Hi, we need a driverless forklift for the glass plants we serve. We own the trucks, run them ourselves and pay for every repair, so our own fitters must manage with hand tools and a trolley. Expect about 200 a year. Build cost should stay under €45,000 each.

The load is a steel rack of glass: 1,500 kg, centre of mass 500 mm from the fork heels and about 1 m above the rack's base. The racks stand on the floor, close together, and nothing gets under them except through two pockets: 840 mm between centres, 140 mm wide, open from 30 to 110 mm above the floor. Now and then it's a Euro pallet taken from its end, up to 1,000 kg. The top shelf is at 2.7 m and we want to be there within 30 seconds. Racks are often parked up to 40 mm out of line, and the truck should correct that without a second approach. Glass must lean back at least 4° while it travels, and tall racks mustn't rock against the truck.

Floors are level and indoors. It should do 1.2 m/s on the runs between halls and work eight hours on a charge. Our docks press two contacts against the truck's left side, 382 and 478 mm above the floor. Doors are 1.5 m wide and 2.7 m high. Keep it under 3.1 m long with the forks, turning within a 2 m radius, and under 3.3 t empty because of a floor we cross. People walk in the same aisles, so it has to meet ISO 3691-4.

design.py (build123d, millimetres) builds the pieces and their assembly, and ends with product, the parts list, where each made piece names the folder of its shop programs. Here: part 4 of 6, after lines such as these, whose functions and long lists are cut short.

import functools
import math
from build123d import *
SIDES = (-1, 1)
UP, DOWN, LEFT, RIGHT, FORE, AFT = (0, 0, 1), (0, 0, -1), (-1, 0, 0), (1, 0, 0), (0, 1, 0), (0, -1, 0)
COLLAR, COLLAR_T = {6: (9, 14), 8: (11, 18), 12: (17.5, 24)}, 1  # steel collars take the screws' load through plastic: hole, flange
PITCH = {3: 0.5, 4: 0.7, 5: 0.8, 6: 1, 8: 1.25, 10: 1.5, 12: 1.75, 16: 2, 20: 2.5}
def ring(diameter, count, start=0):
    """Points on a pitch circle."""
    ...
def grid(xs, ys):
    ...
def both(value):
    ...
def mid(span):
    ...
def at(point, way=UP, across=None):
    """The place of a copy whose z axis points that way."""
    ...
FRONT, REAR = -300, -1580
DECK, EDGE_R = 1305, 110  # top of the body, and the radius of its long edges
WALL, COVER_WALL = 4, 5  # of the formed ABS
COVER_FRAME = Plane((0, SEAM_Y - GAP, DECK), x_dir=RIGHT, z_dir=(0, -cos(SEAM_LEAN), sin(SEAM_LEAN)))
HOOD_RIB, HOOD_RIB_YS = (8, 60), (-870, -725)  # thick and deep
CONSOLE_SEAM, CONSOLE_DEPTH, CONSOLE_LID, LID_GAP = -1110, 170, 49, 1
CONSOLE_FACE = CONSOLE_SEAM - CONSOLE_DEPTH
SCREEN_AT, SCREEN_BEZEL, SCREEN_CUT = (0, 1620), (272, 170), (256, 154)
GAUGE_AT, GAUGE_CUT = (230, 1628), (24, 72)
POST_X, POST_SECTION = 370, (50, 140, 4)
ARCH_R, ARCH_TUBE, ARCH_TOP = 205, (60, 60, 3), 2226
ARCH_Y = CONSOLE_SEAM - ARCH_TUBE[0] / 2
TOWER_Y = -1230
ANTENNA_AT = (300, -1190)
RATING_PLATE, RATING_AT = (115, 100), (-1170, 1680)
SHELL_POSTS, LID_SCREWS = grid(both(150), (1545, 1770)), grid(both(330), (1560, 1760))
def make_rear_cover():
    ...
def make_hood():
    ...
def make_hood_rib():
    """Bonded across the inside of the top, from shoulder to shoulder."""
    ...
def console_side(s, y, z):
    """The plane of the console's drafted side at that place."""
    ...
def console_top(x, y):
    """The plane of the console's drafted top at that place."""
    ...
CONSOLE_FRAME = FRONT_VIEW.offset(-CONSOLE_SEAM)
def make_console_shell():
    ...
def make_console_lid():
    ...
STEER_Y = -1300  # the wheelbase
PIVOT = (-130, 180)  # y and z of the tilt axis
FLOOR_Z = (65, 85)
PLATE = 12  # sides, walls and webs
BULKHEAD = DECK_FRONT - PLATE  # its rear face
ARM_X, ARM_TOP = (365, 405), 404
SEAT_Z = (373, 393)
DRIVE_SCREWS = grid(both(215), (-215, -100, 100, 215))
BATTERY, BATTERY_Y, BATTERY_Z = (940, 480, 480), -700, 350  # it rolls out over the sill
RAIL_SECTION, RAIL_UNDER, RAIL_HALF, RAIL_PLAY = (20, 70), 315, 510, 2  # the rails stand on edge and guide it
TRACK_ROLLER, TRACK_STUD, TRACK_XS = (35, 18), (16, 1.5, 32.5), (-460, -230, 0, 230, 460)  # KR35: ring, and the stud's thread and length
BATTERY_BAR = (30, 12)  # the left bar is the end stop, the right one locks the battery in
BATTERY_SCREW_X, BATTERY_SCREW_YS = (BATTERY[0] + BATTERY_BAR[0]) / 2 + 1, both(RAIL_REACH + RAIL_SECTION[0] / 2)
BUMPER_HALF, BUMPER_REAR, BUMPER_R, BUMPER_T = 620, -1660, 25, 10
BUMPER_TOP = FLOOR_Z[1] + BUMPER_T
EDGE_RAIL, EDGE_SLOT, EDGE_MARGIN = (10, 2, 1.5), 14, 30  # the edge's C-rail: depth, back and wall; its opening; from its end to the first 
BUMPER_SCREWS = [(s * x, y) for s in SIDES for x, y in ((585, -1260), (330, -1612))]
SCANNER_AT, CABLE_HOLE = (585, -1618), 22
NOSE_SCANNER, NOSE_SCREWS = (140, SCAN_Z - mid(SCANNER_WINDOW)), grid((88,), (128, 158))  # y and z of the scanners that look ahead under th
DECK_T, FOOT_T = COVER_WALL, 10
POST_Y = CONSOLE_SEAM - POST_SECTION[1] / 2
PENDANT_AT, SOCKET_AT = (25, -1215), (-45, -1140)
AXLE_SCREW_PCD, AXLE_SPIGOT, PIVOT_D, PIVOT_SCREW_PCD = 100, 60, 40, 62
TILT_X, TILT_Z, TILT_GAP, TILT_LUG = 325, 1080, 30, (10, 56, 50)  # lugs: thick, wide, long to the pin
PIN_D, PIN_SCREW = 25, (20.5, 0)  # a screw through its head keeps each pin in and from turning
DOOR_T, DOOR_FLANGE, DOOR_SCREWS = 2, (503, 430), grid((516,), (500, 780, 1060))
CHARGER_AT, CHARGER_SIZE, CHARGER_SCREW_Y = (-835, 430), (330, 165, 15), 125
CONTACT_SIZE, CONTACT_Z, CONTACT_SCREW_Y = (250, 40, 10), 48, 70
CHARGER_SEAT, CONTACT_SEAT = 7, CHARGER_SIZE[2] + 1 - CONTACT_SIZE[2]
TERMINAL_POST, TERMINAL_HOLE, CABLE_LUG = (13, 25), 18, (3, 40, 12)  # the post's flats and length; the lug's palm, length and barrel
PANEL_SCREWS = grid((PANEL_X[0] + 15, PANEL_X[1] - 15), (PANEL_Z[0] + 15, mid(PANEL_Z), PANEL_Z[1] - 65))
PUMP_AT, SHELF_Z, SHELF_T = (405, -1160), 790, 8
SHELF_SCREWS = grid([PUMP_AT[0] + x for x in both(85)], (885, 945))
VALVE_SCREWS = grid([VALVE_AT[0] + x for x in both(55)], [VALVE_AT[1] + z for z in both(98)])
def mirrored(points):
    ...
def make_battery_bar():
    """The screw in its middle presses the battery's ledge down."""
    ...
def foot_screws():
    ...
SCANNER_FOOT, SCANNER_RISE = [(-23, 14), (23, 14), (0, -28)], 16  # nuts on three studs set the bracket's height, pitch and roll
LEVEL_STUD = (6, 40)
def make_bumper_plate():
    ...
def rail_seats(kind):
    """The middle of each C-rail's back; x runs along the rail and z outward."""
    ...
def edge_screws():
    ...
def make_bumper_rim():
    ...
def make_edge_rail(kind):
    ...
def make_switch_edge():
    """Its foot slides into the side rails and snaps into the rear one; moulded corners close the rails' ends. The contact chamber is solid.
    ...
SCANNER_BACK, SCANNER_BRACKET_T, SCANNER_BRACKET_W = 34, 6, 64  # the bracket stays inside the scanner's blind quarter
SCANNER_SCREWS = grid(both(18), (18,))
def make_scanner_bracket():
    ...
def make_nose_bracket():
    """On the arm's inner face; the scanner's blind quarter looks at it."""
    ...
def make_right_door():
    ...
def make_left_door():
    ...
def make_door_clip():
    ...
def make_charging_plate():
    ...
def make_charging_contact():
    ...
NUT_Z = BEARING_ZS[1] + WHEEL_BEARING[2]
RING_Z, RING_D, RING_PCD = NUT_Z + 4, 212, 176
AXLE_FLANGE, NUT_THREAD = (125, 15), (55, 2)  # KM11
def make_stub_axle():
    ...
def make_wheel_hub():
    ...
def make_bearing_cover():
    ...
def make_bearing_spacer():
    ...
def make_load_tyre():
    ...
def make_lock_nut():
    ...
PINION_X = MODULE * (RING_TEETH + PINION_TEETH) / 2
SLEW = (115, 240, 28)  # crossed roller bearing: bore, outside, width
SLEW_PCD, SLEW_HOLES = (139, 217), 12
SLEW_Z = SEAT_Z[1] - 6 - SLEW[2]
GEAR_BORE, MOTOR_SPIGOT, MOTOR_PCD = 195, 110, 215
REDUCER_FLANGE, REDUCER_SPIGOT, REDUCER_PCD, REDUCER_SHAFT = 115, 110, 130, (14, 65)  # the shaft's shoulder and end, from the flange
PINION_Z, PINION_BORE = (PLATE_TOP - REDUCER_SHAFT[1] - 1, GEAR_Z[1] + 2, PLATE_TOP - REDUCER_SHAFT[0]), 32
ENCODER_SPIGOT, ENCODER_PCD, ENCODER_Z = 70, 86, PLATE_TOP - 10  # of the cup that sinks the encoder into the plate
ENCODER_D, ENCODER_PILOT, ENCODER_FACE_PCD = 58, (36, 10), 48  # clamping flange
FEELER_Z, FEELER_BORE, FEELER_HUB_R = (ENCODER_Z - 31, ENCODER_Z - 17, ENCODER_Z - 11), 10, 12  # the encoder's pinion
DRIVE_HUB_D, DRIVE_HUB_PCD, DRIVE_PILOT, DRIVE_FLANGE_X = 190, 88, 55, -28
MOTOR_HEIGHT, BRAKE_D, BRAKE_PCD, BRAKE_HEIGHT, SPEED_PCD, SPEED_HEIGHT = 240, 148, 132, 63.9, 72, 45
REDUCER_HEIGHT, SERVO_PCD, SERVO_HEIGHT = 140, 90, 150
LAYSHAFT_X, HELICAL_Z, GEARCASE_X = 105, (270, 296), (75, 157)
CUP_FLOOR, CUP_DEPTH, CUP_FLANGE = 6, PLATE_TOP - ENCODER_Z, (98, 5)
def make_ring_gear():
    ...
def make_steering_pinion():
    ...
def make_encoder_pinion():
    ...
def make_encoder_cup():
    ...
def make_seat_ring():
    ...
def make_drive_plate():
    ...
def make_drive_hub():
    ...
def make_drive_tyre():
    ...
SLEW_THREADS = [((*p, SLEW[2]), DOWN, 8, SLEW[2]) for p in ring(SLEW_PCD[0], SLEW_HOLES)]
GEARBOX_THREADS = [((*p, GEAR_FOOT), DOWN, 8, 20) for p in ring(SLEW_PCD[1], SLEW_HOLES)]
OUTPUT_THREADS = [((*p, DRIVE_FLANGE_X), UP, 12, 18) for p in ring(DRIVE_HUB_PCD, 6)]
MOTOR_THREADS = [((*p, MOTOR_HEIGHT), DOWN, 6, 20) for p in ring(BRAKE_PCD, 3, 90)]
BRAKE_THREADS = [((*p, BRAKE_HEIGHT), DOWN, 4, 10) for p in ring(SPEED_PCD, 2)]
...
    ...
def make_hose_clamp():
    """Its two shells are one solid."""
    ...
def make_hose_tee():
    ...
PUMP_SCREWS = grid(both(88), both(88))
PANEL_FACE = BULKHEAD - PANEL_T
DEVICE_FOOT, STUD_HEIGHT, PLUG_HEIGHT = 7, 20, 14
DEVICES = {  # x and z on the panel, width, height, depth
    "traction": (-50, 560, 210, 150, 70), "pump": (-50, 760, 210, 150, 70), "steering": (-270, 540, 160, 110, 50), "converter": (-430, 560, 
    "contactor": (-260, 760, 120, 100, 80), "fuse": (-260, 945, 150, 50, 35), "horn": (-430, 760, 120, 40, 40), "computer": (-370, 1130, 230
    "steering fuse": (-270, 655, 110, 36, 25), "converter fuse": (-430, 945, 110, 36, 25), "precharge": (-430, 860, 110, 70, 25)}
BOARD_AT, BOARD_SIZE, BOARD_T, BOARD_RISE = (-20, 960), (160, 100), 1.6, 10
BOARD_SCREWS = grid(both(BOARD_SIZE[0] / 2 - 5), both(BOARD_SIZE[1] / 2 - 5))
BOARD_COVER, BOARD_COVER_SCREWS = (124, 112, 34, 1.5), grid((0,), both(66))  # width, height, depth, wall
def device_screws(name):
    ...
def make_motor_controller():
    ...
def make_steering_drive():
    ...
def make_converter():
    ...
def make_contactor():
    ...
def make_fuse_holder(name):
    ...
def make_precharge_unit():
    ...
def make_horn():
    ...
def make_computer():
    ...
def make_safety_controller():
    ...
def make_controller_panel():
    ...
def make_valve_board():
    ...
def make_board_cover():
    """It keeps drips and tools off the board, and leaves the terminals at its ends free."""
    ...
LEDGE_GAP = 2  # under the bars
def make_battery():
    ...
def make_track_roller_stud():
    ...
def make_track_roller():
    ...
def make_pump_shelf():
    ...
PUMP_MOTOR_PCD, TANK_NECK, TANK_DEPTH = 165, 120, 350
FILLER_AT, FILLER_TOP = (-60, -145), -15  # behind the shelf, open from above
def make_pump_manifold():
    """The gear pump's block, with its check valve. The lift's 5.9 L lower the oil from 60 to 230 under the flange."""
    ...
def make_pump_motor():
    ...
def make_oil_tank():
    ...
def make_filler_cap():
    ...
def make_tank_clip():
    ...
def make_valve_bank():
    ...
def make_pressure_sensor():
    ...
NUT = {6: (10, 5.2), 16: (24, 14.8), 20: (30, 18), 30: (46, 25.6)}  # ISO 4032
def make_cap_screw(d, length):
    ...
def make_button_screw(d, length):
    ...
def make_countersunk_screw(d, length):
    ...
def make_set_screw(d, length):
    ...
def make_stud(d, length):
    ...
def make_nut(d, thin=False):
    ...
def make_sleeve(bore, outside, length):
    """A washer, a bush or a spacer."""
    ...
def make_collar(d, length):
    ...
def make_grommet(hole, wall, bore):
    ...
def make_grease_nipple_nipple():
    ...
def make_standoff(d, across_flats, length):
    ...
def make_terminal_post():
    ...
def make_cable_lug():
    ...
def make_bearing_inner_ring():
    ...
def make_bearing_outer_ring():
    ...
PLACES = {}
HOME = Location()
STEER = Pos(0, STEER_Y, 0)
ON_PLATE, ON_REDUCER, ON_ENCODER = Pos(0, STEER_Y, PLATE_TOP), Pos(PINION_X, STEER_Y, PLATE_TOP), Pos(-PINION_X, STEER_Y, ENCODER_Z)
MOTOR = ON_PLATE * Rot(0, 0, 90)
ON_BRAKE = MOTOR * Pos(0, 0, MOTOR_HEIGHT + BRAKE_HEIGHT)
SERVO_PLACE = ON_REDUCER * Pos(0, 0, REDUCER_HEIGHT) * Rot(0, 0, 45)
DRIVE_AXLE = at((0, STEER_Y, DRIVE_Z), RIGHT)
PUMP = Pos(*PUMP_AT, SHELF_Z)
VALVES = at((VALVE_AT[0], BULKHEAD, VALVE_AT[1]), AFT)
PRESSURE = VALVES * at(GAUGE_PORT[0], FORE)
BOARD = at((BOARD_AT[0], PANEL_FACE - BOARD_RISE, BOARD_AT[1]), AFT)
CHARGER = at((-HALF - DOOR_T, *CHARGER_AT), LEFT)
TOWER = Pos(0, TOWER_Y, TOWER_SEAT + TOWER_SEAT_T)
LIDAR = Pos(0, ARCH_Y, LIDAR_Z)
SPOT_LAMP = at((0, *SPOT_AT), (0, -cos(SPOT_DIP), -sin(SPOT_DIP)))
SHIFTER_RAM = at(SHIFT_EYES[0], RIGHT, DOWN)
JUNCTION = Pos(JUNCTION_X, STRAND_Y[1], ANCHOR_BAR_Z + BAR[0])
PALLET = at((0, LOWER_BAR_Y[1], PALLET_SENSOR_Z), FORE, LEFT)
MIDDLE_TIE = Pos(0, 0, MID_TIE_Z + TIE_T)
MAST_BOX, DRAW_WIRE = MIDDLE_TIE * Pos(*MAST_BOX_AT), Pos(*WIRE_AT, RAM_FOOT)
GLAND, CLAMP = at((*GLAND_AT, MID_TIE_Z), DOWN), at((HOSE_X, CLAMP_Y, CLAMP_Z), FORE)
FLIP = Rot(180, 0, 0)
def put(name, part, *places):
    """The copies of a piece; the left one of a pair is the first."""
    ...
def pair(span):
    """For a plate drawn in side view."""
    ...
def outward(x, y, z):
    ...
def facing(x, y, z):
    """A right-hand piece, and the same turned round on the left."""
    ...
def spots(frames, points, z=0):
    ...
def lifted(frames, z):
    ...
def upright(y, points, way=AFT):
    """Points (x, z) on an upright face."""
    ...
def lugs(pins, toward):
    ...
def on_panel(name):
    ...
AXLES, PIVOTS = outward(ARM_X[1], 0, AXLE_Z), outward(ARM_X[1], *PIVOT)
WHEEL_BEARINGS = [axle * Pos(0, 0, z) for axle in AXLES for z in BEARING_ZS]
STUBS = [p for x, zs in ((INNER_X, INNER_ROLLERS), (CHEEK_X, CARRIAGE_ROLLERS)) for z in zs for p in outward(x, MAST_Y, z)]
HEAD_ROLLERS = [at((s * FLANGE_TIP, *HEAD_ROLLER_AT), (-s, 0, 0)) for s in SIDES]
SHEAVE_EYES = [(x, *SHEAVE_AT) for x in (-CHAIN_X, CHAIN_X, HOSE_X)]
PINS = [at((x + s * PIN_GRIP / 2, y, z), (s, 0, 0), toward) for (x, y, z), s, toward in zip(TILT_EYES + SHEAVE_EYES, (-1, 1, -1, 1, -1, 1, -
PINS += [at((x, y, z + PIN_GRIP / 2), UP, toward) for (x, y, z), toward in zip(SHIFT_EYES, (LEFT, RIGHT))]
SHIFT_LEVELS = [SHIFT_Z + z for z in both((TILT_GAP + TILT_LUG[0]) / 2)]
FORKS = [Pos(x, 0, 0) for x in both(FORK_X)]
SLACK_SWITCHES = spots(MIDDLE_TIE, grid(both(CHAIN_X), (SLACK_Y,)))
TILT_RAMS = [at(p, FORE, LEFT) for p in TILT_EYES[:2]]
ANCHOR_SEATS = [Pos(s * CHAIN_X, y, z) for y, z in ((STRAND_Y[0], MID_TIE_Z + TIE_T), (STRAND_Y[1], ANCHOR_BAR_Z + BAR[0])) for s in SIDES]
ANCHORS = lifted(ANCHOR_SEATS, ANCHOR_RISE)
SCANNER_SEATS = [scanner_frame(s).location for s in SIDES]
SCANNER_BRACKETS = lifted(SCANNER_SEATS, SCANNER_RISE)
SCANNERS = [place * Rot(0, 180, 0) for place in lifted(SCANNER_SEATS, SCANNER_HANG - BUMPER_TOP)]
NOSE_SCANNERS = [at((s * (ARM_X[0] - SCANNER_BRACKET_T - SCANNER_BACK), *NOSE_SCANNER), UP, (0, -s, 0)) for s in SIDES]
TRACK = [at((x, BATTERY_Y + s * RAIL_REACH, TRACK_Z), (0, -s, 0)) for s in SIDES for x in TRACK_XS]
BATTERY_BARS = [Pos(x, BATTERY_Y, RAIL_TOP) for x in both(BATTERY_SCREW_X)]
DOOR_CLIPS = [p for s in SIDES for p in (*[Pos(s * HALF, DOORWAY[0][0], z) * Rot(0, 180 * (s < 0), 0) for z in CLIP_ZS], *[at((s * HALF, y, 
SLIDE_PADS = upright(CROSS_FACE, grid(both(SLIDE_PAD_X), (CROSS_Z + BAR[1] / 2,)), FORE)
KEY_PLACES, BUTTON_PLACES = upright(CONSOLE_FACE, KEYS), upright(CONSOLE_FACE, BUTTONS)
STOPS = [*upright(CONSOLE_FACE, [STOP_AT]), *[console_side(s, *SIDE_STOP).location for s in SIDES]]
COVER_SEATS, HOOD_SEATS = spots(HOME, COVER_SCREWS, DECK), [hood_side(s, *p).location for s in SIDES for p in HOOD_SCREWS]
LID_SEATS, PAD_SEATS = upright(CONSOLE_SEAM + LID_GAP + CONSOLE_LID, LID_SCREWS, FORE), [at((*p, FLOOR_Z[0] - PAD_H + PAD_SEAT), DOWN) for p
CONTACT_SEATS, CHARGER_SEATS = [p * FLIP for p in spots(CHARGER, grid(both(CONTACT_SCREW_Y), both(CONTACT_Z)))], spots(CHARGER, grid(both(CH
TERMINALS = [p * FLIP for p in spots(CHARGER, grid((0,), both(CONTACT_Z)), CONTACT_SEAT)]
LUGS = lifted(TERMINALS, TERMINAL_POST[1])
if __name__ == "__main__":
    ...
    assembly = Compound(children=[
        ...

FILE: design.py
        *put("Bumper plate", make_bumper_plate(), Pos(0, 0, FLOOR_Z[1])),  # Bumper plate
        *put("Bumper screw", make_button_screw(8, 25), spots(HOME, BUMPER_SCREWS, BUMPER_TOP)),  # Bumper screw
        *put("Bumper rim", make_bumper_rim(), HOME),  # Bumper rim
        *put("Side edge rail", make_edge_rail("side"), rail_seats("side")),  # Side edge rail
        *put("Rear edge rail", make_edge_rail("rear"), rail_seats("rear")),  # Rear edge rail
        *put("Edge rail screw, thread lock", make_button_screw(6, 8), lifted(edge_screws(), EDGE_RAIL[1])),  # Edge rail screw, thread lock
        *put("Switch edge", make_switch_edge(), HOME),  # Switch edge
        *put("Scanner bracket", make_scanner_bracket(), SCANNER_BRACKETS),  # Scanner bracket
        *put("Scanner stud, thread lock", make_stud(*LEVEL_STUD), spots(SCANNER_SEATS, SCANNER_FOOT, LEVEL_STUD[1] - BUMPER_T)),  # Scanner stud, thread lock
        *put("Scanner nut", make_nut(6), spots(SCANNER_BRACKETS, SCANNER_FOOT, -NUT[6][1]), spots(SCANNER_BRACKETS, SCANNER_FOOT, SCANNER_BRACKET_T)),  # Scanner nut
        *put("Nose bracket", make_nose_bracket(), pair((ARM_X[0] - SCANNER_BRACKET_T, ARM_X[0]))),  # Nose bracket
        *put("Nose bracket screw, thread lock", make_button_screw(8, 25), [at((s * (ARM_X[0] - SCANNER_BRACKET_T), *p), (-s, 0, 0)) for s in SIDES for p in NOSE_SCREWS]),  # Nose bracket screw, thread lock
        *put("Safety scanner", make_scanner(), SCANNERS, NOSE_SCANNERS),  # Safety scanner
        *put("Scanner window", make_scanner_window(), SCANNERS, NOSE_SCANNERS),  # Scanner window
        *put("Scanner screw, thread lock", make_cap_screw(6, 14), [f * p for f in SCANNERS + NOSE_SCANNERS for p in upright(SCANNER_BACK + SCANNER_BRACKET_T, SCANNER_SCREWS, FORE)]),  # Scanner screw, thread lock

        *put("Rear cover", make_rear_cover(), COVER_FRAME.location),  # Rear cover
        *put("Cover collar", make_collar(8, COVER_WALL), COVER_SEATS),  # Cover collar
        *put("Cover screw", make_button_screw(8, 16), lifted(COVER_SEATS, COLLAR_T)),  # Cover screw
        *put("Hood", make_hood(), HOME),  # Hood
        *put("Hood rib", make_hood_rib(), [Pos(0, y, 0) for y in HOOD_RIB_YS]),  # Hood rib
        *put("Hood collar", make_collar(8, WALL), HOOD_SEATS),  # Hood collar
        *put("Hood screw", make_button_screw(8, 16), lifted(HOOD_SEATS, COLLAR_T)),  # Hood screw
        *put("Left door", make_left_door(), HOME),  # Left door
        *put("Right door", make_right_door(), HOME),  # Right door
        *put("Door clip", make_door_clip(), DOOR_CLIPS),  # Door clip
        *put("Door screw, thread lock", make_button_screw(6, 12), upright(FRONT + DOOR_T, mirrored(DOOR_SCREWS), FORE)),  # Door screw, thread lock
        *put("Charging plate", make_charging_plate(), CHARGER),  # Charging plate
        *put("Charging contact", make_charging_contact(), spots(CHARGER, grid((0,), both(CONTACT_Z)), CONTACT_SEAT)),  # Charging contact
        *put("Contact collar", make_collar(8, CONTACT_SEAT), CONTACT_SEATS),  # Contact collar
        *put("Contact screw", make_cap_screw(8, 16), lifted(CONTACT_SEATS, COLLAR_T)),  # Contact screw
        *put("Terminal post", make_terminal_post(), TERMINALS),  # Terminal post
        *put("Cable lug", make_cable_lug(), LUGS),  # Cable lug
        *put("Terminal screw", make_cap_screw(8, 16), lifted(LUGS, CABLE_LUG[0])),  # Terminal screw
        *put("Charging plate collar", make_collar(6, CHARGER_SEAT), CHARGER_SEATS),  # Charging plate collar
        *put("Charging plate screw, thread lock", make_cap_screw(6, 16), lifted(CHARGER_SEATS, COLLAR_T)),  # Charging plate screw, thread lock
        *put("Charging plate nut", make_nut(6), [p * FLIP for p in spots(CHARGER, grid(both(CHARGER_SCREW_Y), (0,)), -DOOR_T)]),  # Charging plate nut

        *put("Stub axle", make_stub_axle(), AXLES),  # Stub axle
        *put("Axle screw", make_cap_screw(12, 40), spots(AXLES, ring(AXLE_SCREW_PCD, 6, 30), AXLE_FLANGE[1])),  # Axle screw
        *put("Wheel hub", make_wheel_hub(), AXLES),  # Wheel hub
        *put("Load tyre", make_load_tyre(), AXLES),  # Load tyre
        *put("Wheel bearing inner ring", make_bearing_inner_ring(), WHEEL_BEARINGS),  # Wheel bearing inner ring
        *put("Wheel bearing outer ring", make_bearing_outer_ring(), WHEEL_BEARINGS),  # Wheel bearing outer ring
        *put("Bearing spacer", make_bearing_spacer(), AXLES),  # Bearing spacer
        *put("Axle lock nut", make_lock_nut(), lifted(AXLES, NUT_Z)),  # Axle lock nut
        *put("Bearing cover", make_bearing_cover(), AXLES),  # Bearing cover
        *put("Bearing cover screw, thread lock", make_button_screw(10, 25), spots(AXLES, ring(RING_PCD, 6, 30), RING_Z + 10)),  # Bearing cover screw, thread lock

        *put("Drive plate", make_drive_plate(), Pos(0, STEER_Y, SEAT_Z[1])),  # Drive plate
        *put("Drive plate screw", make_cap_screw(12, 40), spots(ON_PLATE, DRIVE_SCREWS)),  # Drive plate screw
        *put("Seat ring", make_seat_ring(), STEER),  # Seat ring
        *put("Slewing bearing inner ring", make_slewing_inner_ring(), lifted(STEER, SLEW_Z)),  # Slewing bearing inner ring
        *put("Slewing bearing outer ring", make_slewing_outer_ring(), lifted(STEER, SLEW_Z)),  # Slewing bearing outer ring
        *put("Inner ring screw", make_cap_screw(8, 35), spots(ON_PLATE, ring(SLEW_PCD[0], SLEW_HOLES), -9)),  # Inner ring screw
        *put("Outer ring screw", make_cap_screw(8, 50), spots(STEER, ring(SLEW_PCD[1], SLEW_HOLES), SLEW_Z + SLEW[2] - 8.6)),  # Outer ring screw
        *put("Ring gear", make_ring_gear(), STEER),  # Ring gear
        *put("Gearbox housing", make_gearbox_housing(), STEER),  # Gearbox housing
        *put("Gearbox input pinion", make_gearbox_input(), STEER),  # Gearbox input pinion
        *put("Gearbox layshaft", make_gearbox_layshaft(), Pos(LAYSHAFT_X, STEER_Y, 0)),  # Gearbox layshaft
        *put("Gearbox output shaft", make_gearbox_output(), DRIVE_AXLE),  # Gearbox output shaft
        *put("Drive hub", make_drive_hub(), DRIVE_AXLE),  # Drive hub
        *put("Drive tyre", make_drive_tyre(), DRIVE_AXLE),  # Drive tyre
        *put("Drive hub screw, thread lock", make_cap_screw(12, 30), [p * FLIP for p in spots(DRIVE_AXLE, ring(DRIVE_HUB_PCD, 6), DRIVE_FLANGE_X - 14)]),  # Drive hub screw, thread lock
        *put("Traction motor stator", make_traction_motor(), MOTOR),  # Traction motor stator
        *put("Traction motor rotor", make_traction_rotor(), ON_PLATE),  # Traction motor rotor
        *put("Traction motor screw", make_cap_screw(10, 30), spots(MOTOR, ring(MOTOR_PCD, 4, 45), 14)),  # Traction motor screw
        *put("Brake body", make_brake_body(), lifted(MOTOR, MOTOR_HEIGHT)),  # Brake body
        *put("Brake disc", make_brake_disc(), lifted(ON_PLATE, MOTOR_HEIGHT)),  # Brake disc
        *put("Brake screw", make_cap_screw(6, 80), spots(ON_BRAKE, ring(BRAKE_PCD, 3, 90))),  # Brake screw
        *put("Speed encoder", make_speed_encoder(), ON_BRAKE),  # Speed encoder
        *put("Speed encoder hub", make_speed_encoder_hub(), lifted(ON_PLATE, MOTOR_HEIGHT + BRAKE_HEIGHT)),  # Speed encoder hub
        *put("Speed encoder screw, thread lock", make_cap_screw(4, 10), spots(ON_BRAKE, ring(SPEED_PCD, 2), 3)),  # Speed encoder screw, thread lock
        *put("Steering reducer housing", make_reducer_housing(), ON_REDUCER),  # Steering reducer housing

        *put("Steering reducer output", make_reducer_output(), ON_REDUCER),  # Steering reducer output
        *put("Steering reducer input", make_reducer_input(), ON_REDUCER),  # Steering reducer input
        *put("Reducer screw", make_cap_screw(8, 25), spots(ON_REDUCER, ring(REDUCER_PCD, 4, 45), 10)),  # Reducer screw
        *put("Pinion key", make_pinion_key(), Pos(PINION_X, STEER_Y, 0)),  # Pinion key
        *put("Steering pinion", make_steering_pinion(), Pos(PINION_X, STEER_Y, 0)),  # Steering pinion
        *put("Pinion washer", make_sleeve(13, 45, 4), at((PINION_X, STEER_Y, PINION_Z[0]), DOWN)),  # Pinion washer
        *put("Pinion screw, thread lock", make_cap_screw(12, 30), at((PINION_X, STEER_Y, PINION_Z[0] - 4), DOWN)),  # Pinion screw, thread lock
        *put("Steering servo stator", make_steering_servo(), SERVO_PLACE),  # Steering servo stator
        *put("Steering servo rotor", make_servo_rotor(), lifted(ON_REDUCER, REDUCER_HEIGHT)),  # Steering servo rotor
        *put("Servo screw", make_cap_screw(6, 20), spots(SERVO_PLACE, ring(SERVO_PCD, 4, 45), 8)),  # Servo screw
        *put("Steering encoder", make_steering_encoder(), ON_ENCODER),  # Steering encoder
        *put("Steering encoder shaft", make_encoder_shaft(), ON_ENCODER),  # Steering encoder shaft
        *put("Encoder cup", make_encoder_cup(), ON_ENCODER),  # Encoder cup
        *put("Encoder flange screw, thread lock", make_cap_screw(4, 12), [p * FLIP for p in spots(ON_ENCODER, ring(ENCODER_FACE_PCD, 3), -CUP_FLOOR)]),  # Encoder flange screw, thread lock
        *put("Encoder screw", make_cap_screw(5, 16), spots(ON_ENCODER, ring(ENCODER_PCD, 3, 60), CUP_DEPTH + CUP_FLANGE[1])),  # Encoder screw
        *put("Encoder key", make_encoder_key(), Pos(-PINION_X, STEER_Y, 0)),  # Encoder key
        *put("Encoder pinion", make_encoder_pinion(), Pos(-PINION_X, STEER_Y, 0)),  # Encoder pinion
        *put("Encoder washer", make_sleeve(4.3, 16, 1.5), at((-PINION_X, STEER_Y, FEELER_Z[0]), DOWN)),  # Encoder washer
        *put("Encoder pinion screw, thread lock", make_cap_screw(4, 10), at((-PINION_X, STEER_Y, FEELER_Z[0] - 1.5), DOWN)),  # Encoder pinion screw, thread lock

        *put("Outer rail", make_outer_rail(), facing(OUTER_X, MAST_Y, OUTER_Z[0])),  # Outer rail
        *put("Mast rail screw, thread lock", make_button_screw(8, 12), *[outward(OUTER_X, MAST_Y + y, z) for y, z in RAIL_SCREWS]),  # Mast rail screw, thread lock
        *put("Top tie", make_top_tie(), Pos(0, 0, OUTER_Z[1] - TIE_T)),  # Top tie
        *put("Middle tie", make_middle_tie(), Pos(0, 0, MID_TIE_Z)),  # Middle tie
        *put("Bottom tie", make_bottom_tie(), Pos(0, 0, OUTER_Z[0])),  # Bottom tie
        *put("Bottom web", make_bottom_web(), Pos(0, -200, 0)),  # Bottom web
        *put("Mast foot", make_mast_foot(), pair((OUTER_X - TIE_T, OUTER_X))),  # Mast foot
        *put("Gusset", make_gusset(), [at((x, MAST_BACK, OUTER_Z[1] - TIE_T), RIGHT, AFT) for x in (-OUTER_X, OUTER_X - PLATE)], [at((x, MAST_BACK, MID_TIE_Z + TIE_T), LEFT, AFT) for x in (PLATE - OUTER_X, OUTER_X)]),  # Gusset
        *put("Roller bracket", make_roller_bracket(), [Pos(0, MAST_FRONT, HEAD_ROLLER_AT[1]) * p for p in pair((FLANGE_TIP, FLANGE_TIP + ROLLER_BRACKET[0]))]),  # Roller bracket
        *put("Head roller stud", make_head_roller_stud(), HEAD_ROLLERS),  # Head roller stud
        *put("Head roller", make_head_roller(), HEAD_ROLLERS),  # Head roller
        *put("Head roller nut", make_nut(HEAD_STUD[0], thin=True), [p * FLIP for p in lifted(HEAD_ROLLERS, -ROLLER_BRACKET[0])]),  # Head roller nut
        *put("Cylinder liner", make_grommet(RAM_GUIDE[0], TIE_T, RAM_GUIDE[1]), spots(MIDDLE_TIE, mirrored([RAM_AT]))),  # Cylinder liner
        *put("Pivot bush", make_pivot_bush(), outward(OUTER_X, *PIVOT)),  # Pivot bush
        *put("Pivot pin", make_pivot_pin(), PIVOTS),  # Pivot pin
        *put("Pivot pin screw, thread lock", make_button_screw(8, 25), spots(PIVOTS, ring(PIVOT_SCREW_PCD, 2, 90), 8)),  # Pivot pin screw, thread lock
        *put("Grease nipple", make_grease_nipple_nipple(), [at((s * (ARM_X[1] + PIVOT_END), *PIVOT), (-s, 0, 0), UP) for s in SIDES]),  # Grease nipple
        *put("Tilt cylinder", make_tilt_cylinder(), TILT_RAMS),  # Tilt cylinder
        *put("Tilt cylinder rod", make_tilt_rod(), TILT_RAMS),  # Tilt cylinder rod
        *put("Clevis pin", make_clevis_pin(), PINS),  # Clevis pin
        *put("Pin screw, thread lock", make_cap_screw(6, 14), spots(PINS, [PIN_SCREW], 5)),  # Pin screw, thread lock
        *put("Lift cylinder", make_lift_cylinder(), facing(*RAM_AT, RAM_FOOT)),  # Lift cylinder
        *put("Lift cylinder rod", make_lift_rod(), facing(*RAM_AT, RAM_FOOT)),  # Lift cylinder rod
        *put("Cylinder foot screw", make_cap_screw(12, 40), [at((*p, OUTER_Z[0]), DOWN) for p in mirrored([RAM_AT])]),  # Cylinder foot screw
        *put("Cylinder head screw", make_cap_screw(16, 50), spots(HOME, mirrored([RAM_AT]), INNER_Z[1])),  # Cylinder head screw
        *put("Hose tee", make_hose_tee(), Pos(*TEE_AT, RAM_FOOT)),  # Hose tee
        *put("Tee screw", make_cap_screw(6, 70), spots(Pos(*TEE_AT, RAM_FOOT), TEE_SCREWS, 50)),  # Tee screw
        *put("Draw-wire encoder", make_draw_wire_encoder(), DRAW_WIRE),  # Draw-wire encoder
        *put("Slack-chain switch", make_slack_switch(), SLACK_SWITCHES),  # Slack-chain switch
        *put("Slack-chain lever", make_slack_lever(), SLACK_SWITCHES),  # Slack-chain lever
        *put("Inclinometer", make_inclinometer(), spots(MIDDLE_TIE, [INCLINE_AT])),  # Inclinometer
        *put("Sensor screw", make_cap_screw(6, 16), spots(MIDDLE_TIE, TIE_SENSOR_SCREWS, 6), spots(DRAW_WIRE, WIRE_SCREWS, 6)),  # Sensor screw
        *put("Hose gland", make_hose_gland(), GLAND),  # Hose gland
        *put("Hose gland screw", make_cap_screw(6, 30), spots(GLAND, GLAND_SCREWS, GLAND_SIZE[2])),  # Hose gland screw
        *put("Inner rail", make_inner_rail(), facing(INNER_X, MAST_Y, INNER_Z[0])),  # Inner rail
        *put("Inner tie", make_inner_tie(), [Pos(0, MAST_BACK, z) for z in INNER_TIE_ZS]),  # Inner tie
        *put("Mast head", make_mast_head(), Pos(0, 0, HEAD_Z)),  # Mast head
        *put("Head web", make_head_web(), Pos(0, HEAD_WEB_Y, HEAD_Z)),  # Head web
        *put("Head gusset", make_head_gusset(), [Pos(0, MAST_BACK, HEAD_Z) * p for p in pair(HEAD_GUSSET_X)]),  # Head gusset
        *put("Sheave lug", make_sheave_lug(), lugs(SHEAVE_EYES, UP)),  # Sheave lug
        *put("Chain sheave", make_chain_sheave(), [at(p, RIGHT) for p in SHEAVE_EYES[:2]]),  # Chain sheave
        *put("Sheave bush", make_sleeve(*SHEAVE_BUSH), lifted([at(p, RIGHT) for p in SHEAVE_EYES[:2]], -SHEAVE_BUSH[2] / 2)),  # Sheave bush
        *put("Hose pulley", make_hose_pulley(), at(SHEAVE_EYES[2], RIGHT)),  # Hose pulley
        *put("Chain anchor", make_chain_anchor(), ANCHORS),  # Chain anchor
        *put("Anchor nut", make_nut(16), [p * Pos(0, 0, -grip - k * NUT[16][1]) * FLIP for k in (0, 1) for p, grip in zip(ANCHOR_SEATS, (TIE_T, TIE_T, BAR[0], BAR[0]))], ANCHOR_SEATS),  # Anchor nut
        *put("Roller stub", make_roller_stub(), STUBS),  # Roller stub
        *put("Mast roller inner ring", make_roller_inner_ring(), STUBS),  # Mast roller inner ring
        *put("Mast roller outer ring", make_roller_outer_ring(), STUBS),  # Mast roller outer ring
        *put("Mast side roller", make_side_roller(), [stub * at((0, 0, SIDE_ROLLER_Z), RIGHT) for stub in STUBS]),  # Mast side roller
        *put("Roller screw, thread lock", make_cap_screw(5, 16), spots(STUBS, ROLLER_SCREWS, ROLLER_SCREW_Z)),  # Roller screw, thread lock
        *put("Roller shim", make_roller_shim(), lifted(STUBS, ROLLER_SEAT[1])),  # Roller shim

        *put("Carriage cheek", make_carriage_cheek(), pair((CROSS_HALF, CHEEK_X))),  # Carriage cheek
        *put("Lower cross bar", make_lower_cross_bar(), Pos(0, CROSS_FACE, CROSS_Z)),  # Lower cross bar
        *put("Upper cross bar", make_upper_cross_bar(), Pos(0, UPPER_FACE, UPPER_Z)),  # Upper cross bar
        *put("Shaft hanger", make_shaft_hanger(), pair(HANGER_X)),  # Shaft hanger
        *put("Shifter hook", make_shifter_hook(), pair(HOOK_X)),  # Shifter hook
        *put("Anchor bar", make_anchor_bar(), Pos(0, STRAND_Y[1], ANCHOR_BAR_Z)),  # Anchor bar
        *put("Hose bar", make_hose_bar(), Pos(0, CLAMP_Y, CLAMP_Z)),  # Hose bar
        *put("Wire tab", make_wire_tab(), Pos(WIRE_AT[0], 0, CLAMP_Z - WIRE_TAB[1] / 2)),  # Wire tab
        *put("Hose clamp", make_hose_clamp(), CLAMP),  # Hose clamp
        *put("Hose clamp screw", make_cap_screw(6, 40), spots(CLAMP, CLAMP_SCREWS, CLAMP_SIZE[2])),  # Hose clamp screw
        *put("Junction box", make_junction_box(), JUNCTION, MAST_BOX),  # Junction box
        *put("Junction box screw", make_cap_screw(6, 16), spots([JUNCTION, MAST_BOX], WIRE_SCREWS, 6)),  # Junction box screw
        *put("Shaft bush", make_sleeve(SHAFT_BUSH[0] + 0.2, *SHAFT_BUSH[1:]), outward(HANGER_X[0], *SHAFT_AT)),  # Shaft bush
        *put("Slide pad", make_slide_pad(), SLIDE_PADS),  # Slide pad
        *put("Slide pad screw, thread lock", make_countersunk_screw(6, 20), spots(SLIDE_PADS, PAD_SCREWS, SLIDE_PAD[2] - 1.03)),  # Slide pad screw, thread lock
        *put("Shift bracket", make_shift_bracket(), [Pos(0, 0, z) for z in SHIFT_LEVELS]),  # Shift bracket
        *put("Shift cylinder", make_shift_cylinder(), SHIFTER_RAM),  # Shift cylinder
        *put("Shift cylinder rod", make_shift_rod(), SHIFTER_RAM),  # Shift cylinder rod
        *put("Shifter side", make_shifter_side(), pair(SHIFTER_X)),  # Shifter side
        *put("Shifter bar", make_shifter_bar(), Pos(0, LOWER_BAR_Y[1], LOWER_BAR_Z)),  # Shifter bar
        *put("Shift block", make_shift_block(), Pos(SHIFT_PINS[1] + SHIFT_LUG, SHIFT_Y + (TILT_LUG[1] - BAR[0]) / 2, LOWER_BAR_Z + BAR[1])),  # Shift block
        *put("Shift lug", make_shift_lug(), [Pos(SHIFT_PINS[1], SHIFT_Y, z) for z in SHIFT_LEVELS]),  # Shift lug
        *put("Fork stop", make_fork_stop(), spots(HOME, grid(both(FORK_STOP_X), (LOWER_BAR_Y[1] + FORK_STOP[0] / 2,)), LOWER_BAR_Z + BAR[1] - 5 - FORK_STOP[1])),  # Fork stop
        *put("Fork stop screw, thread lock", make_cap_screw(12, 30), outward(SHIFTER_X[1], *OUTER_STOP)),  # Fork stop screw, thread lock
        *put("Shifter top", make_shifter_top(), Pos(0, FORK_FACE - SHIFTER_BOX[0] / 2, mid(SHIFTER_TOP))),  # Shifter top
        *put("Backrest hoop", make_backrest_hoop(), Pos(0, HOOP_Y, 0)),  # Backrest hoop
        *put("Backrest rail", make_backrest_rail(), Pos(0, HOOP_Y, BACK_RAIL_Z)),  # Backrest rail
        *put("Backrest bar", make_backrest_bar(), spots(HOME, grid(BACK_BAR_XS, (HOOP_Y,)), BACK_RAIL_Z + BACK_RAIL[1])),  # Backrest bar
        *put("Stabiliser arm", make_stabiliser_arm(), pair([GRID_ARM_X + x for x in both(PLATE / 2)])),  # Stabiliser arm
        *put("Stabiliser rail", make_stabiliser_rail(), [at((-GRID_RAIL_LENGTH / 2, GRID_Y, z), RIGHT) for z in GRID_ZS]),  # Stabiliser rail
        *put("Stabiliser post", make_stabiliser_post(), spots(HOME, grid(both(GRID_HALF), (GRID_Y,)), GRID_ZS[1] - GRID_HEIGHT / 2)),  # Stabiliser post
        *put("Stabiliser stub", make_stabiliser_stub(), [Pos(x, GRID_Y, z + GRID_TUBE[0] / 2) for z in GRID_ZS[:2] for x in (-GRID_POST_X, 0, GRID_POST_X)]),  # Stabiliser stub
        *put("Stabiliser pad", make_stabiliser_pad(), upright(GRID_Y + GRID_TUBE[0] / 2, grid(both(GRID_HALF), GRID_ZS[1:2]), FORE)),  # Stabiliser pad
        *put("Tube plug", make_tube_plug(), [at((x, GRID_Y, GRID_ZS[1] + s * GRID_HEIGHT / 2), (0, 0, s)) for x in both(GRID_HALF) for s in SIDES]),  # Tube plug
        *put("Fork shaft", make_fork_shaft(), at((0, *SHAFT_AT), RIGHT)),  # Fork shaft
        *put("Shaft cap", make_shaft_cap(), outward(SHIFTER_X[1], *SHAFT_AT)),  # Shaft cap
        *put("Shaft cap screw, thread lock", make_cap_screw(12, 30), outward(SHIFTER_X[1] + 8, *SHAFT_AT)),  # Shaft cap screw, thread lock
        *put("Fork", make_fork(), FORKS),  # Fork
        *put("Fork sensor", make_fork_sensor(), [fork * at(TIP_SENSOR, FORE) for fork in FORKS]),  # Fork sensor
        *put("Pallet sensor", make_pallet_sensor(), PALLET),  # Pallet sensor
        *put("Pallet sensor screw", make_cap_screw(6, 40), spots(PALLET, PALLET_SCREWS, PALLET_SENSOR[2])),  # Pallet sensor screw
        *put("Fork set screw, thread lock", make_set_screw(*FORK_SCREW), upright(SHAFT_AT[0] - SHAFT_D / 2 - FORK_SCREW[1], grid(both(FORK_X), SHAFT_AT[1:]))),  # Fork set screw, thread lock
        *put("Depth camera", make_depth_camera(), Pos(0, CAMERA_Y, SHIFTER_TOP[0])),  # Depth camera
        *put("Camera screw", make_cap_screw(6, 16), spots(Pos(0, CAMERA_Y, 0), CAMERA_SCREWS, SHIFTER_TOP[0] + SHIFTER_BOX[2])),  # Camera screw

        *put("Post foot", make_post_foot(), spots(HOME, grid(both(POST_X), (POST_Y,)), DECK)),  # Post foot
        *put("Foot screw", make_cap_screw(10, 25), spots(HOME, foot_screws(), DECK + FOOT_T)),  # Foot screw
        *put("Console post", make_console_post(), spots(HOME, grid(both(POST_X), (POST_Y,)), DECK + FOOT_T)),  # Console post
        *put("Console beam", make_console_beam(), Pos(0, POST_Y, mid(BEAM_Z))),  # Console beam
        *put("Arch", make_arch(), Pos(0, ARCH_Y, 0)),  # Arch
        *put("Arch grommet", make_grommet(ARCH_INLET_D, ARCH_TUBE[2], 16), outward(ARCH_R + ARCH_TUBE[0] / 2, ARCH_Y, ARCH_INLET_Z)),  # Arch grommet
        *put("Spot grommet", make_grommet(SPOT_OUTLET_D, ARCH_TUBE[2], 8), at((0, ARCH_Y - ARCH_TUBE[0] / 2, SPOT_OUTLET_Z), AFT)),  # Spot grommet
        *put("Crown grommet", make_grommet(CABLE_HOLE, LIDAR_PLATE_T + ARCH_TUBE[2] + 0.4, 16), Pos(0, ARCH_Y, ARCH_TOP + LIDAR_PLATE_T)),  # Crown grommet
        *put("Beam grommet", make_grommet(BEAM_HOLE, POST_SECTION[2], 21), [at((x, POST_Y + y, z), way) for z, way in zip(BEAM_Z, (DOWN, UP)) for x, y in BEAM_HOLES]),  # Beam grommet
        *put("Console plate", make_console_plate(), Pos(0, CONSOLE_SEAM + CONSOLE_PLATE_T, 0)),  # Console plate
        *put("Tower bracket", make_tower_bracket(), Pos(0, 0, TOWER_SEAT)),  # Tower bracket
        *put("Spot arm", make_spot_arm(), Pos(0, 0, SPOT_ARM_Z)),  # Spot arm
        *put("Lidar base", make_lidar_base(), Pos(0, ARCH_Y, ARCH_TOP)),  # Lidar base
        *put("Levelling plate", make_levelling_plate(), lifted(LIDAR, -LIDAR_PLATE_T)),  # Levelling plate
        *put("Levelling stud, thread lock", make_stud(*LEVEL_STUD), spots(LIDAR, LEVEL_STUDS)),  # Levelling stud, thread lock
        *put("Levelling nut", make_nut(6), *[[p * FLIP for p in spots(Pos(0, ARCH_Y, ARCH_TOP), LEVEL_STUDS, z)] for z in (LIDAR_PLATE_T + NUT[6][1], 0)]),  # Levelling nut
        *put("Lidar body", make_lidar_body(), LIDAR),  # Lidar body
        *put("Lidar window", make_lidar_window(), LIDAR),  # Lidar window
        *put("Lidar cap", make_lidar_cap(), LIDAR),  # Lidar cap
        *put("Lidar screw", make_cap_screw(5, 16), [p * FLIP for p in spots(LIDAR, LIDAR_SCREWS, -LIDAR_PLATE_T)]),  # Lidar screw
        *put("Spot lamp", make_spot_lamp(), SPOT_LAMP),  # Spot lamp
        *put("Spot yoke", make_spot_yoke(), Pos(0, *SPOT_AT)),  # Spot yoke
        *put("Yoke screw, thread lock", make_cap_screw(6, 14), outward(SPOT_YOKE[0] + SPOT_YOKE[2], *SPOT_AT)),  # Yoke screw, thread lock
        *put("Spot lens", make_spot_lens(), lifted(SPOT_LAMP, 28)),  # Spot lens
        *put("Spot screw, thread lock", make_button_screw(8, 16), Pos(0, SPOT_AT[0], SPOT_ARM_Z + SPOT_ARM_T)),  # Spot screw, thread lock
        *put("Signal tower base", make_tower_base(), TOWER),  # Signal tower base
        *put("Signal tower amber tier", make_tower_amber_tier(), TOWER),  # Signal tower amber tier
        *put("Signal tower clear tiers", make_tower_clear_tiers(), TOWER),  # Signal tower clear tiers
        *put("Console shell", make_console_shell(), CONSOLE_FRAME.location),  # Console shell
        *put("Shell post", make_shell_post(), upright(CONSOLE_SEAM, SHELL_POSTS)),  # Shell post
        *put("Shell screw", make_cap_screw(6, 16), upright(CONSOLE_SEAM + CONSOLE_PLATE_T, SHELL_POSTS, FORE)),  # Shell screw
        *put("Lid standoff", make_standoff(6, 10, STANDOFF), upright(CONSOLE_SEAM + CONSOLE_PLATE_T, LID_SCREWS, FORE)),  # Lid standoff
        *put("Console lid", make_console_lid(), at((0, CONSOLE_SEAM + LID_GAP, 0), FORE, LEFT)),  # Console lid
        *put("Lid collar", make_collar(6, WALL), LID_SEATS),  # Lid collar
        *put("Lid screw", make_button_screw(6, 12), lifted(LID_SEATS, COLLAR_T)),  # Lid screw
        *put("Rating plate", make_rating_plate(), console_side(-1, *RATING_AT).location),  # Rating plate
        *put("Antenna", make_antenna(), console_top(*ANTENNA_AT).location),  # Antenna
        *put("Touch screen", make_touch_screen(), upright(CONSOLE_FACE, [SCREEN_AT])),  # Touch screen
        *put("Screen glass", make_screen_glass(), upright(CONSOLE_FACE, [SCREEN_AT])),  # Screen glass
        *put("Charge gauge", make_charge_gauge(), upright(CONSOLE_FACE, [GAUGE_AT])),  # Charge gauge
        *put("Key switch", make_key_switch(), KEY_PLACES),  # Key switch
        *put("Push button", make_push_button(), BUTTON_PLACES),  # Push button
        *put("Start button cap", make_button_cap(), BUTTON_PLACES[:2]),  # Start button cap
        *put("Halt button cap", make_button_cap(), BUTTON_PLACES[2:]),  # Halt button cap
        *put("Emergency stop button", make_stop_body(), STOPS),  # Emergency stop button
        *put("Emergency stop head", make_stop_head(), STOPS),  # Emergency stop head
        *put("Emergency stop collar", make_stop_shield(), STOPS),  # Emergency stop collar
        *put("Ring nut", make_ring_nut(), KEY_PLACES, BUTTON_PLACES, STOPS),  # Ring nut
        *put("Contact block", make_contact_block(), KEY_PLACES, BUTTON_PLACES, STOPS),  # Contact block
        *put("Hand pendant", make_pendant(), Pos(*PENDANT_AT, DECK)),  # Hand pendant
        *put("Pendant magnet", make_magnet(), Pos(*PENDANT_AT, DECK)),  # Pendant magnet
        *put("Pendant socket", make_pendant_socket(), Pos(*SOCKET_AT, DECK)),  # Pendant socket
        *put("Panel nut", make_sleeve(20, 27, 5), at((*SOCKET_AT, DECK - DECK_T), DOWN), at((0, TOWER_Y, TOWER_SEAT), DOWN)),  # Panel nut

        *put("Battery roller stud", make_track_roller_stud(), TRACK),  # Battery roller stud
        *put("Battery roller", make_track_roller(), TRACK),  # Battery roller
        *put("Battery roller nut", make_nut(16, thin=True), [p * FLIP for p in lifted(TRACK, -RAIL_SECTION[0])]),  # Battery roller nut
        *put("Battery", make_battery(), Pos(0, BATTERY_Y, BATTERY_Z)),  # Battery
        *put("Battery bar", make_battery_bar(), BATTERY_BARS),  # Battery bar
        *put("Battery screw", make_cap_screw(10, 30), spots(BATTERY_BARS, grid((0,), BATTERY_SCREW_YS), BATTERY_BAR[1])),  # Battery screw
        *put("Battery clamp screw, thread lock", make_cap_screw(10, 20), lifted(BATTERY_BARS, 20 - LEDGE_GAP)),  # Battery clamp screw, thread lock
        *put("Pump shelf", make_pump_shelf(), HOME),  # Pump shelf
        *put("Shelf screw, thread lock", make_cap_screw(10, 20), upright(BULKHEAD - SHELF_T, SHELF_SCREWS)),  # Shelf screw, thread lock
        *put("Pump manifold", make_pump_manifold(), PUMP),  # Pump manifold
        *put("Pump motor", make_pump_motor(), PUMP),  # Pump motor
        *put("Oil tank", make_oil_tank(), PUMP),  # Oil tank
        *put("Filler cap", make_filler_cap(), spots(PUMP, [FILLER_AT])),  # Filler cap
        *put("Tank clip", make_tank_clip(), PUMP),  # Tank clip
        *put("Pump motor screw", make_cap_screw(8, 25), spots(PUMP, ring(PUMP_MOTOR_PCD, 4, 45), 82)),  # Pump motor screw
        *put("Pump screw", make_cap_screw(8, 20), spots(PUMP, PUMP_SCREWS, 10)),  # Pump screw
        *put("Valve bank", make_valve_bank(), VALVES),  # Valve bank
        *put("Valve bank screw", make_cap_screw(8, 20), upright(BULKHEAD - 10, VALVE_SCREWS)),  # Valve bank screw
        *put("Pressure sensor", make_pressure_sensor(), PRESSURE),  # Pressure sensor
        *put("Controller panel", make_controller_panel(), Pos(0, BULKHEAD, 0)),  # Controller panel
        *put("Panel screw", make_cap_screw(8, 20), upright(PANEL_FACE, PANEL_SCREWS)),  # Panel screw
        *put("Motor controller", make_motor_controller(), on_panel("traction"), on_panel("pump")),  # Motor controller

        *put("Steering drive", make_steering_drive(), on_panel("steering")),  # Steering drive
        *put("Converter", make_converter(), on_panel("converter")),  # Converter
        *put("Main contactor", make_contactor(), on_panel("contactor")),  # Main contactor
        *put("Main fuse", make_fuse_holder("fuse"), on_panel("fuse")),  # Main fuse
        *put("Steering fuse", make_fuse_holder("steering fuse"), on_panel("steering fuse")),  # Steering fuse
        *put("Converter fuse", make_fuse_holder("converter fuse"), on_panel("converter fuse")),  # Converter fuse
        *put("Precharge unit", make_precharge_unit(), on_panel("precharge")),  # Precharge unit
        *put("Horn", make_horn(), on_panel("horn")),  # Horn
        *put("Vehicle computer", make_computer(), on_panel("computer")),  # Vehicle computer
        *put("Safety controller", make_safety_controller(), on_panel("safety")),  # Safety controller
        *put("Device screw", make_cap_screw(5, 16), *[spots(on_panel(name), device_screws(name), DEVICE_FOOT) for name in DEVICES]),  # Device screw
        *put("Board standoff", make_standoff(3, 5.5, BOARD_RISE), spots(BOARD, BOARD_SCREWS, -BOARD_RISE)),  # Board standoff
        *put("Valve board", make_valve_board(), BOARD),  # Valve board
        *put("Board screw", make_cap_screw(3, 6), spots(BOARD, BOARD_SCREWS, BOARD_T)),  # Board screw
        *put("Board cover", make_board_cover(), lifted(BOARD, -BOARD_RISE)),  # Board cover
        *put("Board cover screw", make_cap_screw(5, 10), spots(BOARD, BOARD_COVER_SCREWS, BOARD_COVER[3] - BOARD_RISE)),  # Board cover screw
    ])

    # ------------------------------------------------------------ What each piece is
    def copies(*names):
        """Copy names: "Arm" gives all its copies, ("Arm", 2) the ones numbered."""
        return [f"{n[0]}-{k}" for n in [(n, *range(1, len(PLACES[n]) + 1)) if isinstance(n, str) else n for n in names] for k in n[1:]]

    def made(material, finish, *names):
        return {name: {"folder": name.lower().replace(" ", "_").replace("-", "_"), "material": material, "finish": finish} for name in names}

    def thread(start, way, d, depth, male=False, pitch=None):
        return {"male": male, "d": d, "pitch": pitch or PITCH[d], "from": list(start), "to": [a + b * depth for a, b in zip(start, way)]}

    def part(unit, material, finish, grams, tapped=(), male=()):
        threads = [thread(*t[:4], False, *t[4:]) for t in tapped] + [thread(*t[:4], True, *t[4:]) for t in male]
        return {"bought": unit, "material": material, "finish": finish, "grams": grams, **({"threads": threads} if threads else {})}

    def standard(size_name, *names, finish="zinc steel"):
        return {name: {"bought": size_name, "finish": finish} for name in names}

    BLACK, ORANGE = "#232325 paint", "#e2621f paint"
    S235, S355, C45 = "mild steel S235", "structural steel S355", "steel C45"
    GEARBOX = "helical-bevel wheel gearbox 24.1:1, 1,950 kg wheel load, 2,200 kg brief peak, oil bath"
    TRACTION = "AC traction motor 48 V 2.5 kW, 7.1 N m, 20 N m peak, 3350 rpm, 60 A, with incremental encoder"
    BRAKE = "spring-applied motor brake 32 N m, 24 V, 148 x 63.9, bore 25, with cable gland"
    SPEED = "hollow-shaft safety encoder 58 mm, sine and cosine, keyed bore 14, 24 V"
    REDUCER = "planetary gearbox 115 mm, two stages, 50:1, 290 N m, taper roller output bearings, shaft 32"
    SERVO = "servo motor 48 V 750 W, 2.39 N m, 7.2 N m peak, 3000 rpm, with absolute encoder"
    ENCODER = "absolute multi-turn safety encoder 58 mm, clamping flange, keyed shaft 10 x 20, CANopen, 24 V"
    SLEWING = "bolted crossed roller bearing 115 x 240 x 28, sealed, static 135 kN"
    BEARING = "deep groove ball bearing 6212-2RS, 60 x 110 x 22, static 36 kN"
    MAST_ROLLER = "combined mast bearing with side roller 60 x 103, sealed, static 140 kN"
    TRACK_BEARING = "stud track roller KR35, M16 x 1.5, sealed, static 11 kN"
    HEAD_BEARING = "stud track roller NUKRE80 with eccentric collar, M30 x 1.5, sealed, static 98 kN"
    FORK = "forged shaft-mounted fork 100 x 40 x 800, 1,250 kg at 500 mm, with tip sensor, 24 V"
    SLACK = "safety limit switch with roller lever, two contacts, 24 V"
    TANK = "oil tank 10 L, 120 mm neck with O-ring, with breather cap, dipstick and drain plug, filled"
    LIFT = "single-acting hydraulic lift cylinder 50/40 x 1500 with burst valve, 180 bar"
    TILT = "hydraulic cylinder 50/30 x 120, eye ends for 25 mm pins, 180 bar"
    SIDE_SHIFT = "hydraulic cylinder 40/25 x 100 with position sensor, eye ends for 25 mm pins, 180 bar"
    SCANNER = "safety laser scanner 270 deg, 24 V"
    NAVIGATOR = "navigation lidar 360 deg, 24 V, Ethernet"
    SPOT = "blue LED spot lamp 24 V 6 W, in a tilting yoke"
    SIGNAL = "LED signal tower 24 V, 64 mm, four tiers"
    SCREEN = "touch screen 10 inch, 24 V, Ethernet"
    BUTTON = "push button 22 mm, flush, momentary"
    STOP = "emergency stop button 22 mm, 40 mm head, twist release, with yellow collar"
    COLLAR_THREAD = [((0, 0, 0), DOWN, 22, 11, 1.5)]

    pieces = {
        **made(S235, BLACK, "Floor", "Side plate", "Front wall", "Bulkhead", "Fender", "Well wall", "Drive seat", "Battery rail", "Skirt", "Deck", "Deck beam", "Hood rail", "Hood ledge", "Ballast plate", "Hatch", "Bumper plate", "Bumper rim", "Scanner bracket",
               "Drive plate", "Pump shelf", "Post foot", "Console post", "Console beam", "Arch", "Console plate", "Tower bracket", "Spot arm", "Lidar base", "Backrest hoop", "Backrest rail", "Backrest bar", "Stabiliser arm",
               "Stabiliser rail", "Stabiliser post", "Stabiliser stub", "Shaft cap", "Hose bar", "Wire tab", "Fork stop", "Battery bar", "Nose bracket"),
        **made(S355, BLACK, "Arm", "Tilt beam", "Tilt lug", "Outer rail", "Top tie", "Middle tie", "Bottom tie", "Bottom web", "Mast foot", "Gusset", "Roller bracket", "Inner rail", "Inner tie", "Mast head", "Head web", "Head gusset", "Sheave lug", "Roller stub",
               "Carriage cheek", "Lower cross bar", "Upper cross bar", "Shaft hanger", "Shifter hook", "Anchor bar", "Shift bracket", "Shifter side", "Shifter bar", "Shift block", "Shift lug", "Shifter top"),
        **made("alloy steel 42CrMo4", "blackened steel", "Stub axle", "Pivot pin", "Clevis pin", "Steering pinion"),
        **made(C45, "blackened steel", "Ring gear", "Seat ring", "Chain sheave", "Encoder pinion"),
        **made(S235, "blackened steel", "Bearing spacer"),
        **made("hardened shaft steel", "chrome", "Fork shaft"),
        **made("ductile iron", "#3a2622 paint", "Wheel hub", "Drive hub"),
        **made(S235, "#d2452a paint", "Bearing cover"),
        **made("phosphor bronze", "bronze", "Pivot bush"),
        **made("steel DC01", ORANGE, "Left door", "Right door", "Door clip"),
        **made("ABS", ORANGE, "Rear cover", "Console shell", "Console lid"),
        **made("ABS", "#232325 plastic", "Hood", "Hood rib"),
        **made("acetal (POM)", "black plastic", "Anti-tip pad", "Hose pulley", "Slide pad"),
        **made("acetal (POM)", "#2f8f4a plastic", "Charging plate"),
        **made("brass C260", "brass", "Charging contact"),
        **made("aluminium 5052-H32", "aluminium", "Controller panel", "Rating plate", "Board cover"),
        **made("aluminium 6061-T6", "aluminium", "Shell post", "Encoder cup"),
        **made("aluminium 6061-T6", "black anodised aluminium", "Levelling plate"),
        **made("rubber NR", "black rubber", "Stabiliser pad"),
        **made("FR4", "green", "Valve board"),

        "Load tyre": part("press-on polyurethane tyre 360 x 125 x 270 on a steel band, 3,000 kg", "polyurethane on steel", "#d9a583 plastic", 9500),
        "Drive tyre": part("press-on polyurethane tyre 254 x 125 x 190 on a steel band, 1,950 kg, 2,200 kg brief peak at 0.3 m/s", "polyurethane on steel", "#d9782f plastic", 5200),
        "Wheel bearing inner ring": part(BEARING, "bearing steel 100Cr6", "blackened steel", 340), "Wheel bearing outer ring": part(BEARING, "bearing steel 100Cr6", "blackened steel", 450),
        "Axle lock nut": part("self-locking shaft nut KM11, M55 x 2", "steel", "blackened steel", 160, [((0, 0, 0), UP, NUT_THREAD[0], 11, NUT_THREAD[1])]),
        "Slewing bearing inner ring": part(SLEWING, "bearing steel 100Cr6", "ground steel", 2700, SLEW_THREADS), "Slewing bearing outer ring": part(SLEWING, "bearing steel 100Cr6", "ground steel", 4100),
        "Gearbox housing": part(GEARBOX, "ductile iron", BLACK, 25000, GEARBOX_THREADS), "Gearbox input pinion": part(GEARBOX, "steel", "ground steel", 650),
        "Gearbox layshaft": part(GEARBOX, "steel", "ground steel", 3000), "Gearbox output shaft": part(GEARBOX, "steel", "ground steel", 8000, OUTPUT_THREADS),
        "Traction motor stator": part(TRACTION, "steel and aluminium", BLACK, 18000, MOTOR_THREADS), "Traction motor rotor": part(TRACTION, "steel", "steel", 9000),
        "Brake body": part(BRAKE, "steel", "zinc steel", 4930, BRAKE_THREADS), "Brake disc": part(BRAKE, "steel hub with linings", "black linings", 415),
        "Speed encoder": part(SPEED, "aluminium", "aluminium", 230), "Speed encoder hub": part(SPEED, "stainless steel", "steel", 80),
        "Steering reducer housing": part(REDUCER, "steel and aluminium", "aluminium", 5200, REDUCER_THREADS), "Steering reducer output": part(REDUCER, "steel", "ground steel", 2600, REDUCER_SHAFT_THREADS),
        "Steering reducer input": part(REDUCER, "steel", "ground steel", 1200),
        "Pinion key": part("parallel key DIN 6885 A 10 x 8 x 40", "steel C45", "steel", 24), "Pinion washer": part("shaft end washer 13 x 45 x 4", "steel", "zinc steel", 46),
        "Encoder key": part("parallel key DIN 6885 A 3 x 3 x 14", "steel C45", "steel", 1), "Encoder washer": part("shaft end washer 4.3 x 16 x 1.5", "steel", "zinc steel", 2),
        "Steering servo stator": part(SERVO, "aluminium and steel", BLACK, 2000), "Steering servo rotor": part(SERVO, "steel", "steel", 900),
        "Steering encoder": part(ENCODER, "aluminium", "aluminium", 380, ENCODER_THREADS), "Steering encoder shaft": part(ENCODER, "stainless steel", "steel", 70, ENCODER_SHAFT_THREADS),
        "Mast roller inner ring": part(MAST_ROLLER, "bearing steel 100Cr6", "ground steel", 730), "Mast roller outer ring": part(MAST_ROLLER, "bearing steel 100Cr6", "blackened steel", 1050),
        "Mast side roller": part(MAST_ROLLER, "bearing steel 100Cr6", "ground steel", 40),
        "Roller shim": part("shim pack for a combined mast bearing, 1 mm in steps of 0.25", "steel", "steel", 13),
        "Battery roller stud": part(TRACK_BEARING, "bearing steel 100Cr6", "ground steel", 105, male=[((0, 0, -15.5), DOWN, TRACK_STUD[0], 17, TRACK_STUD[1])]), "Battery roller": part(TRACK_BEARING, "bearing steel 100Cr6", "ground steel", 65),
        "Battery roller nut": part("thin nut ISO 8675 M16 x 1.5", "steel", "zinc steel", 19, [((0, 0, 0), UP, TRACK_STUD[0], 8, TRACK_STUD[1])]),
        "Head roller stud": part(HEAD_BEARING, "bearing steel 100Cr6", "ground steel", 850, male=[((0, 0, -31), DOWN, HEAD_STUD[0], 32, HEAD_STUD[1])]), "Head roller": part(HEAD_BEARING, "bearing steel 100Cr6", "blackened steel", 820),
        "Head roller nut": part("thin nut ISO 8675 M30 x 1.5", "steel", "blackened steel", 120, [((0, 0, 0), UP, HEAD_STUD[0], 15, HEAD_STUD[1])]),
        "Cylinder liner": part("sleeve grommet for a 68 mm hole, 25 mm wall", "rubber NBR", "black rubber", 20),
        "Sheave bush": part("wrapped composite bush 25 x 28 x 25", "steel, bronze and PTFE", "bronze", 24), "Shaft bush": part("wrapped acetal-lined bush 70 x 75 x 25, chamfered, greased", "steel, bronze and acetal", "bronze", 110),
        "Lift cylinder": part(LIFT, "steel", BLACK, 13500, RAM_THREADS), "Lift cylinder rod": part(LIFT, "steel, hard chromed", "chrome", 18000, RAM_ROD_THREADS),
        "Tilt cylinder": part(TILT, "steel", BLACK, 3300), "Tilt cylinder rod": part(TILT, "steel, hard chromed", "chrome", 2200),
        "Shift cylinder": part(SIDE_SHIFT, "steel", BLACK, 2100), "Shift cylinder rod": part(SIDE_SHIFT, "steel, hard chromed", "chrome", 1300),
        "Fork": part(FORK, "forged alloy steel", BLACK, 40000, FORK_THREADS), "Fork sensor": part(FORK, "PC", "#7a1410 plastic", 15),
        "Pallet sensor": part("photoelectric sensor with background suppression, 5 to 60 mm, IP67, 24 V", "zinc", BLACK, 180),
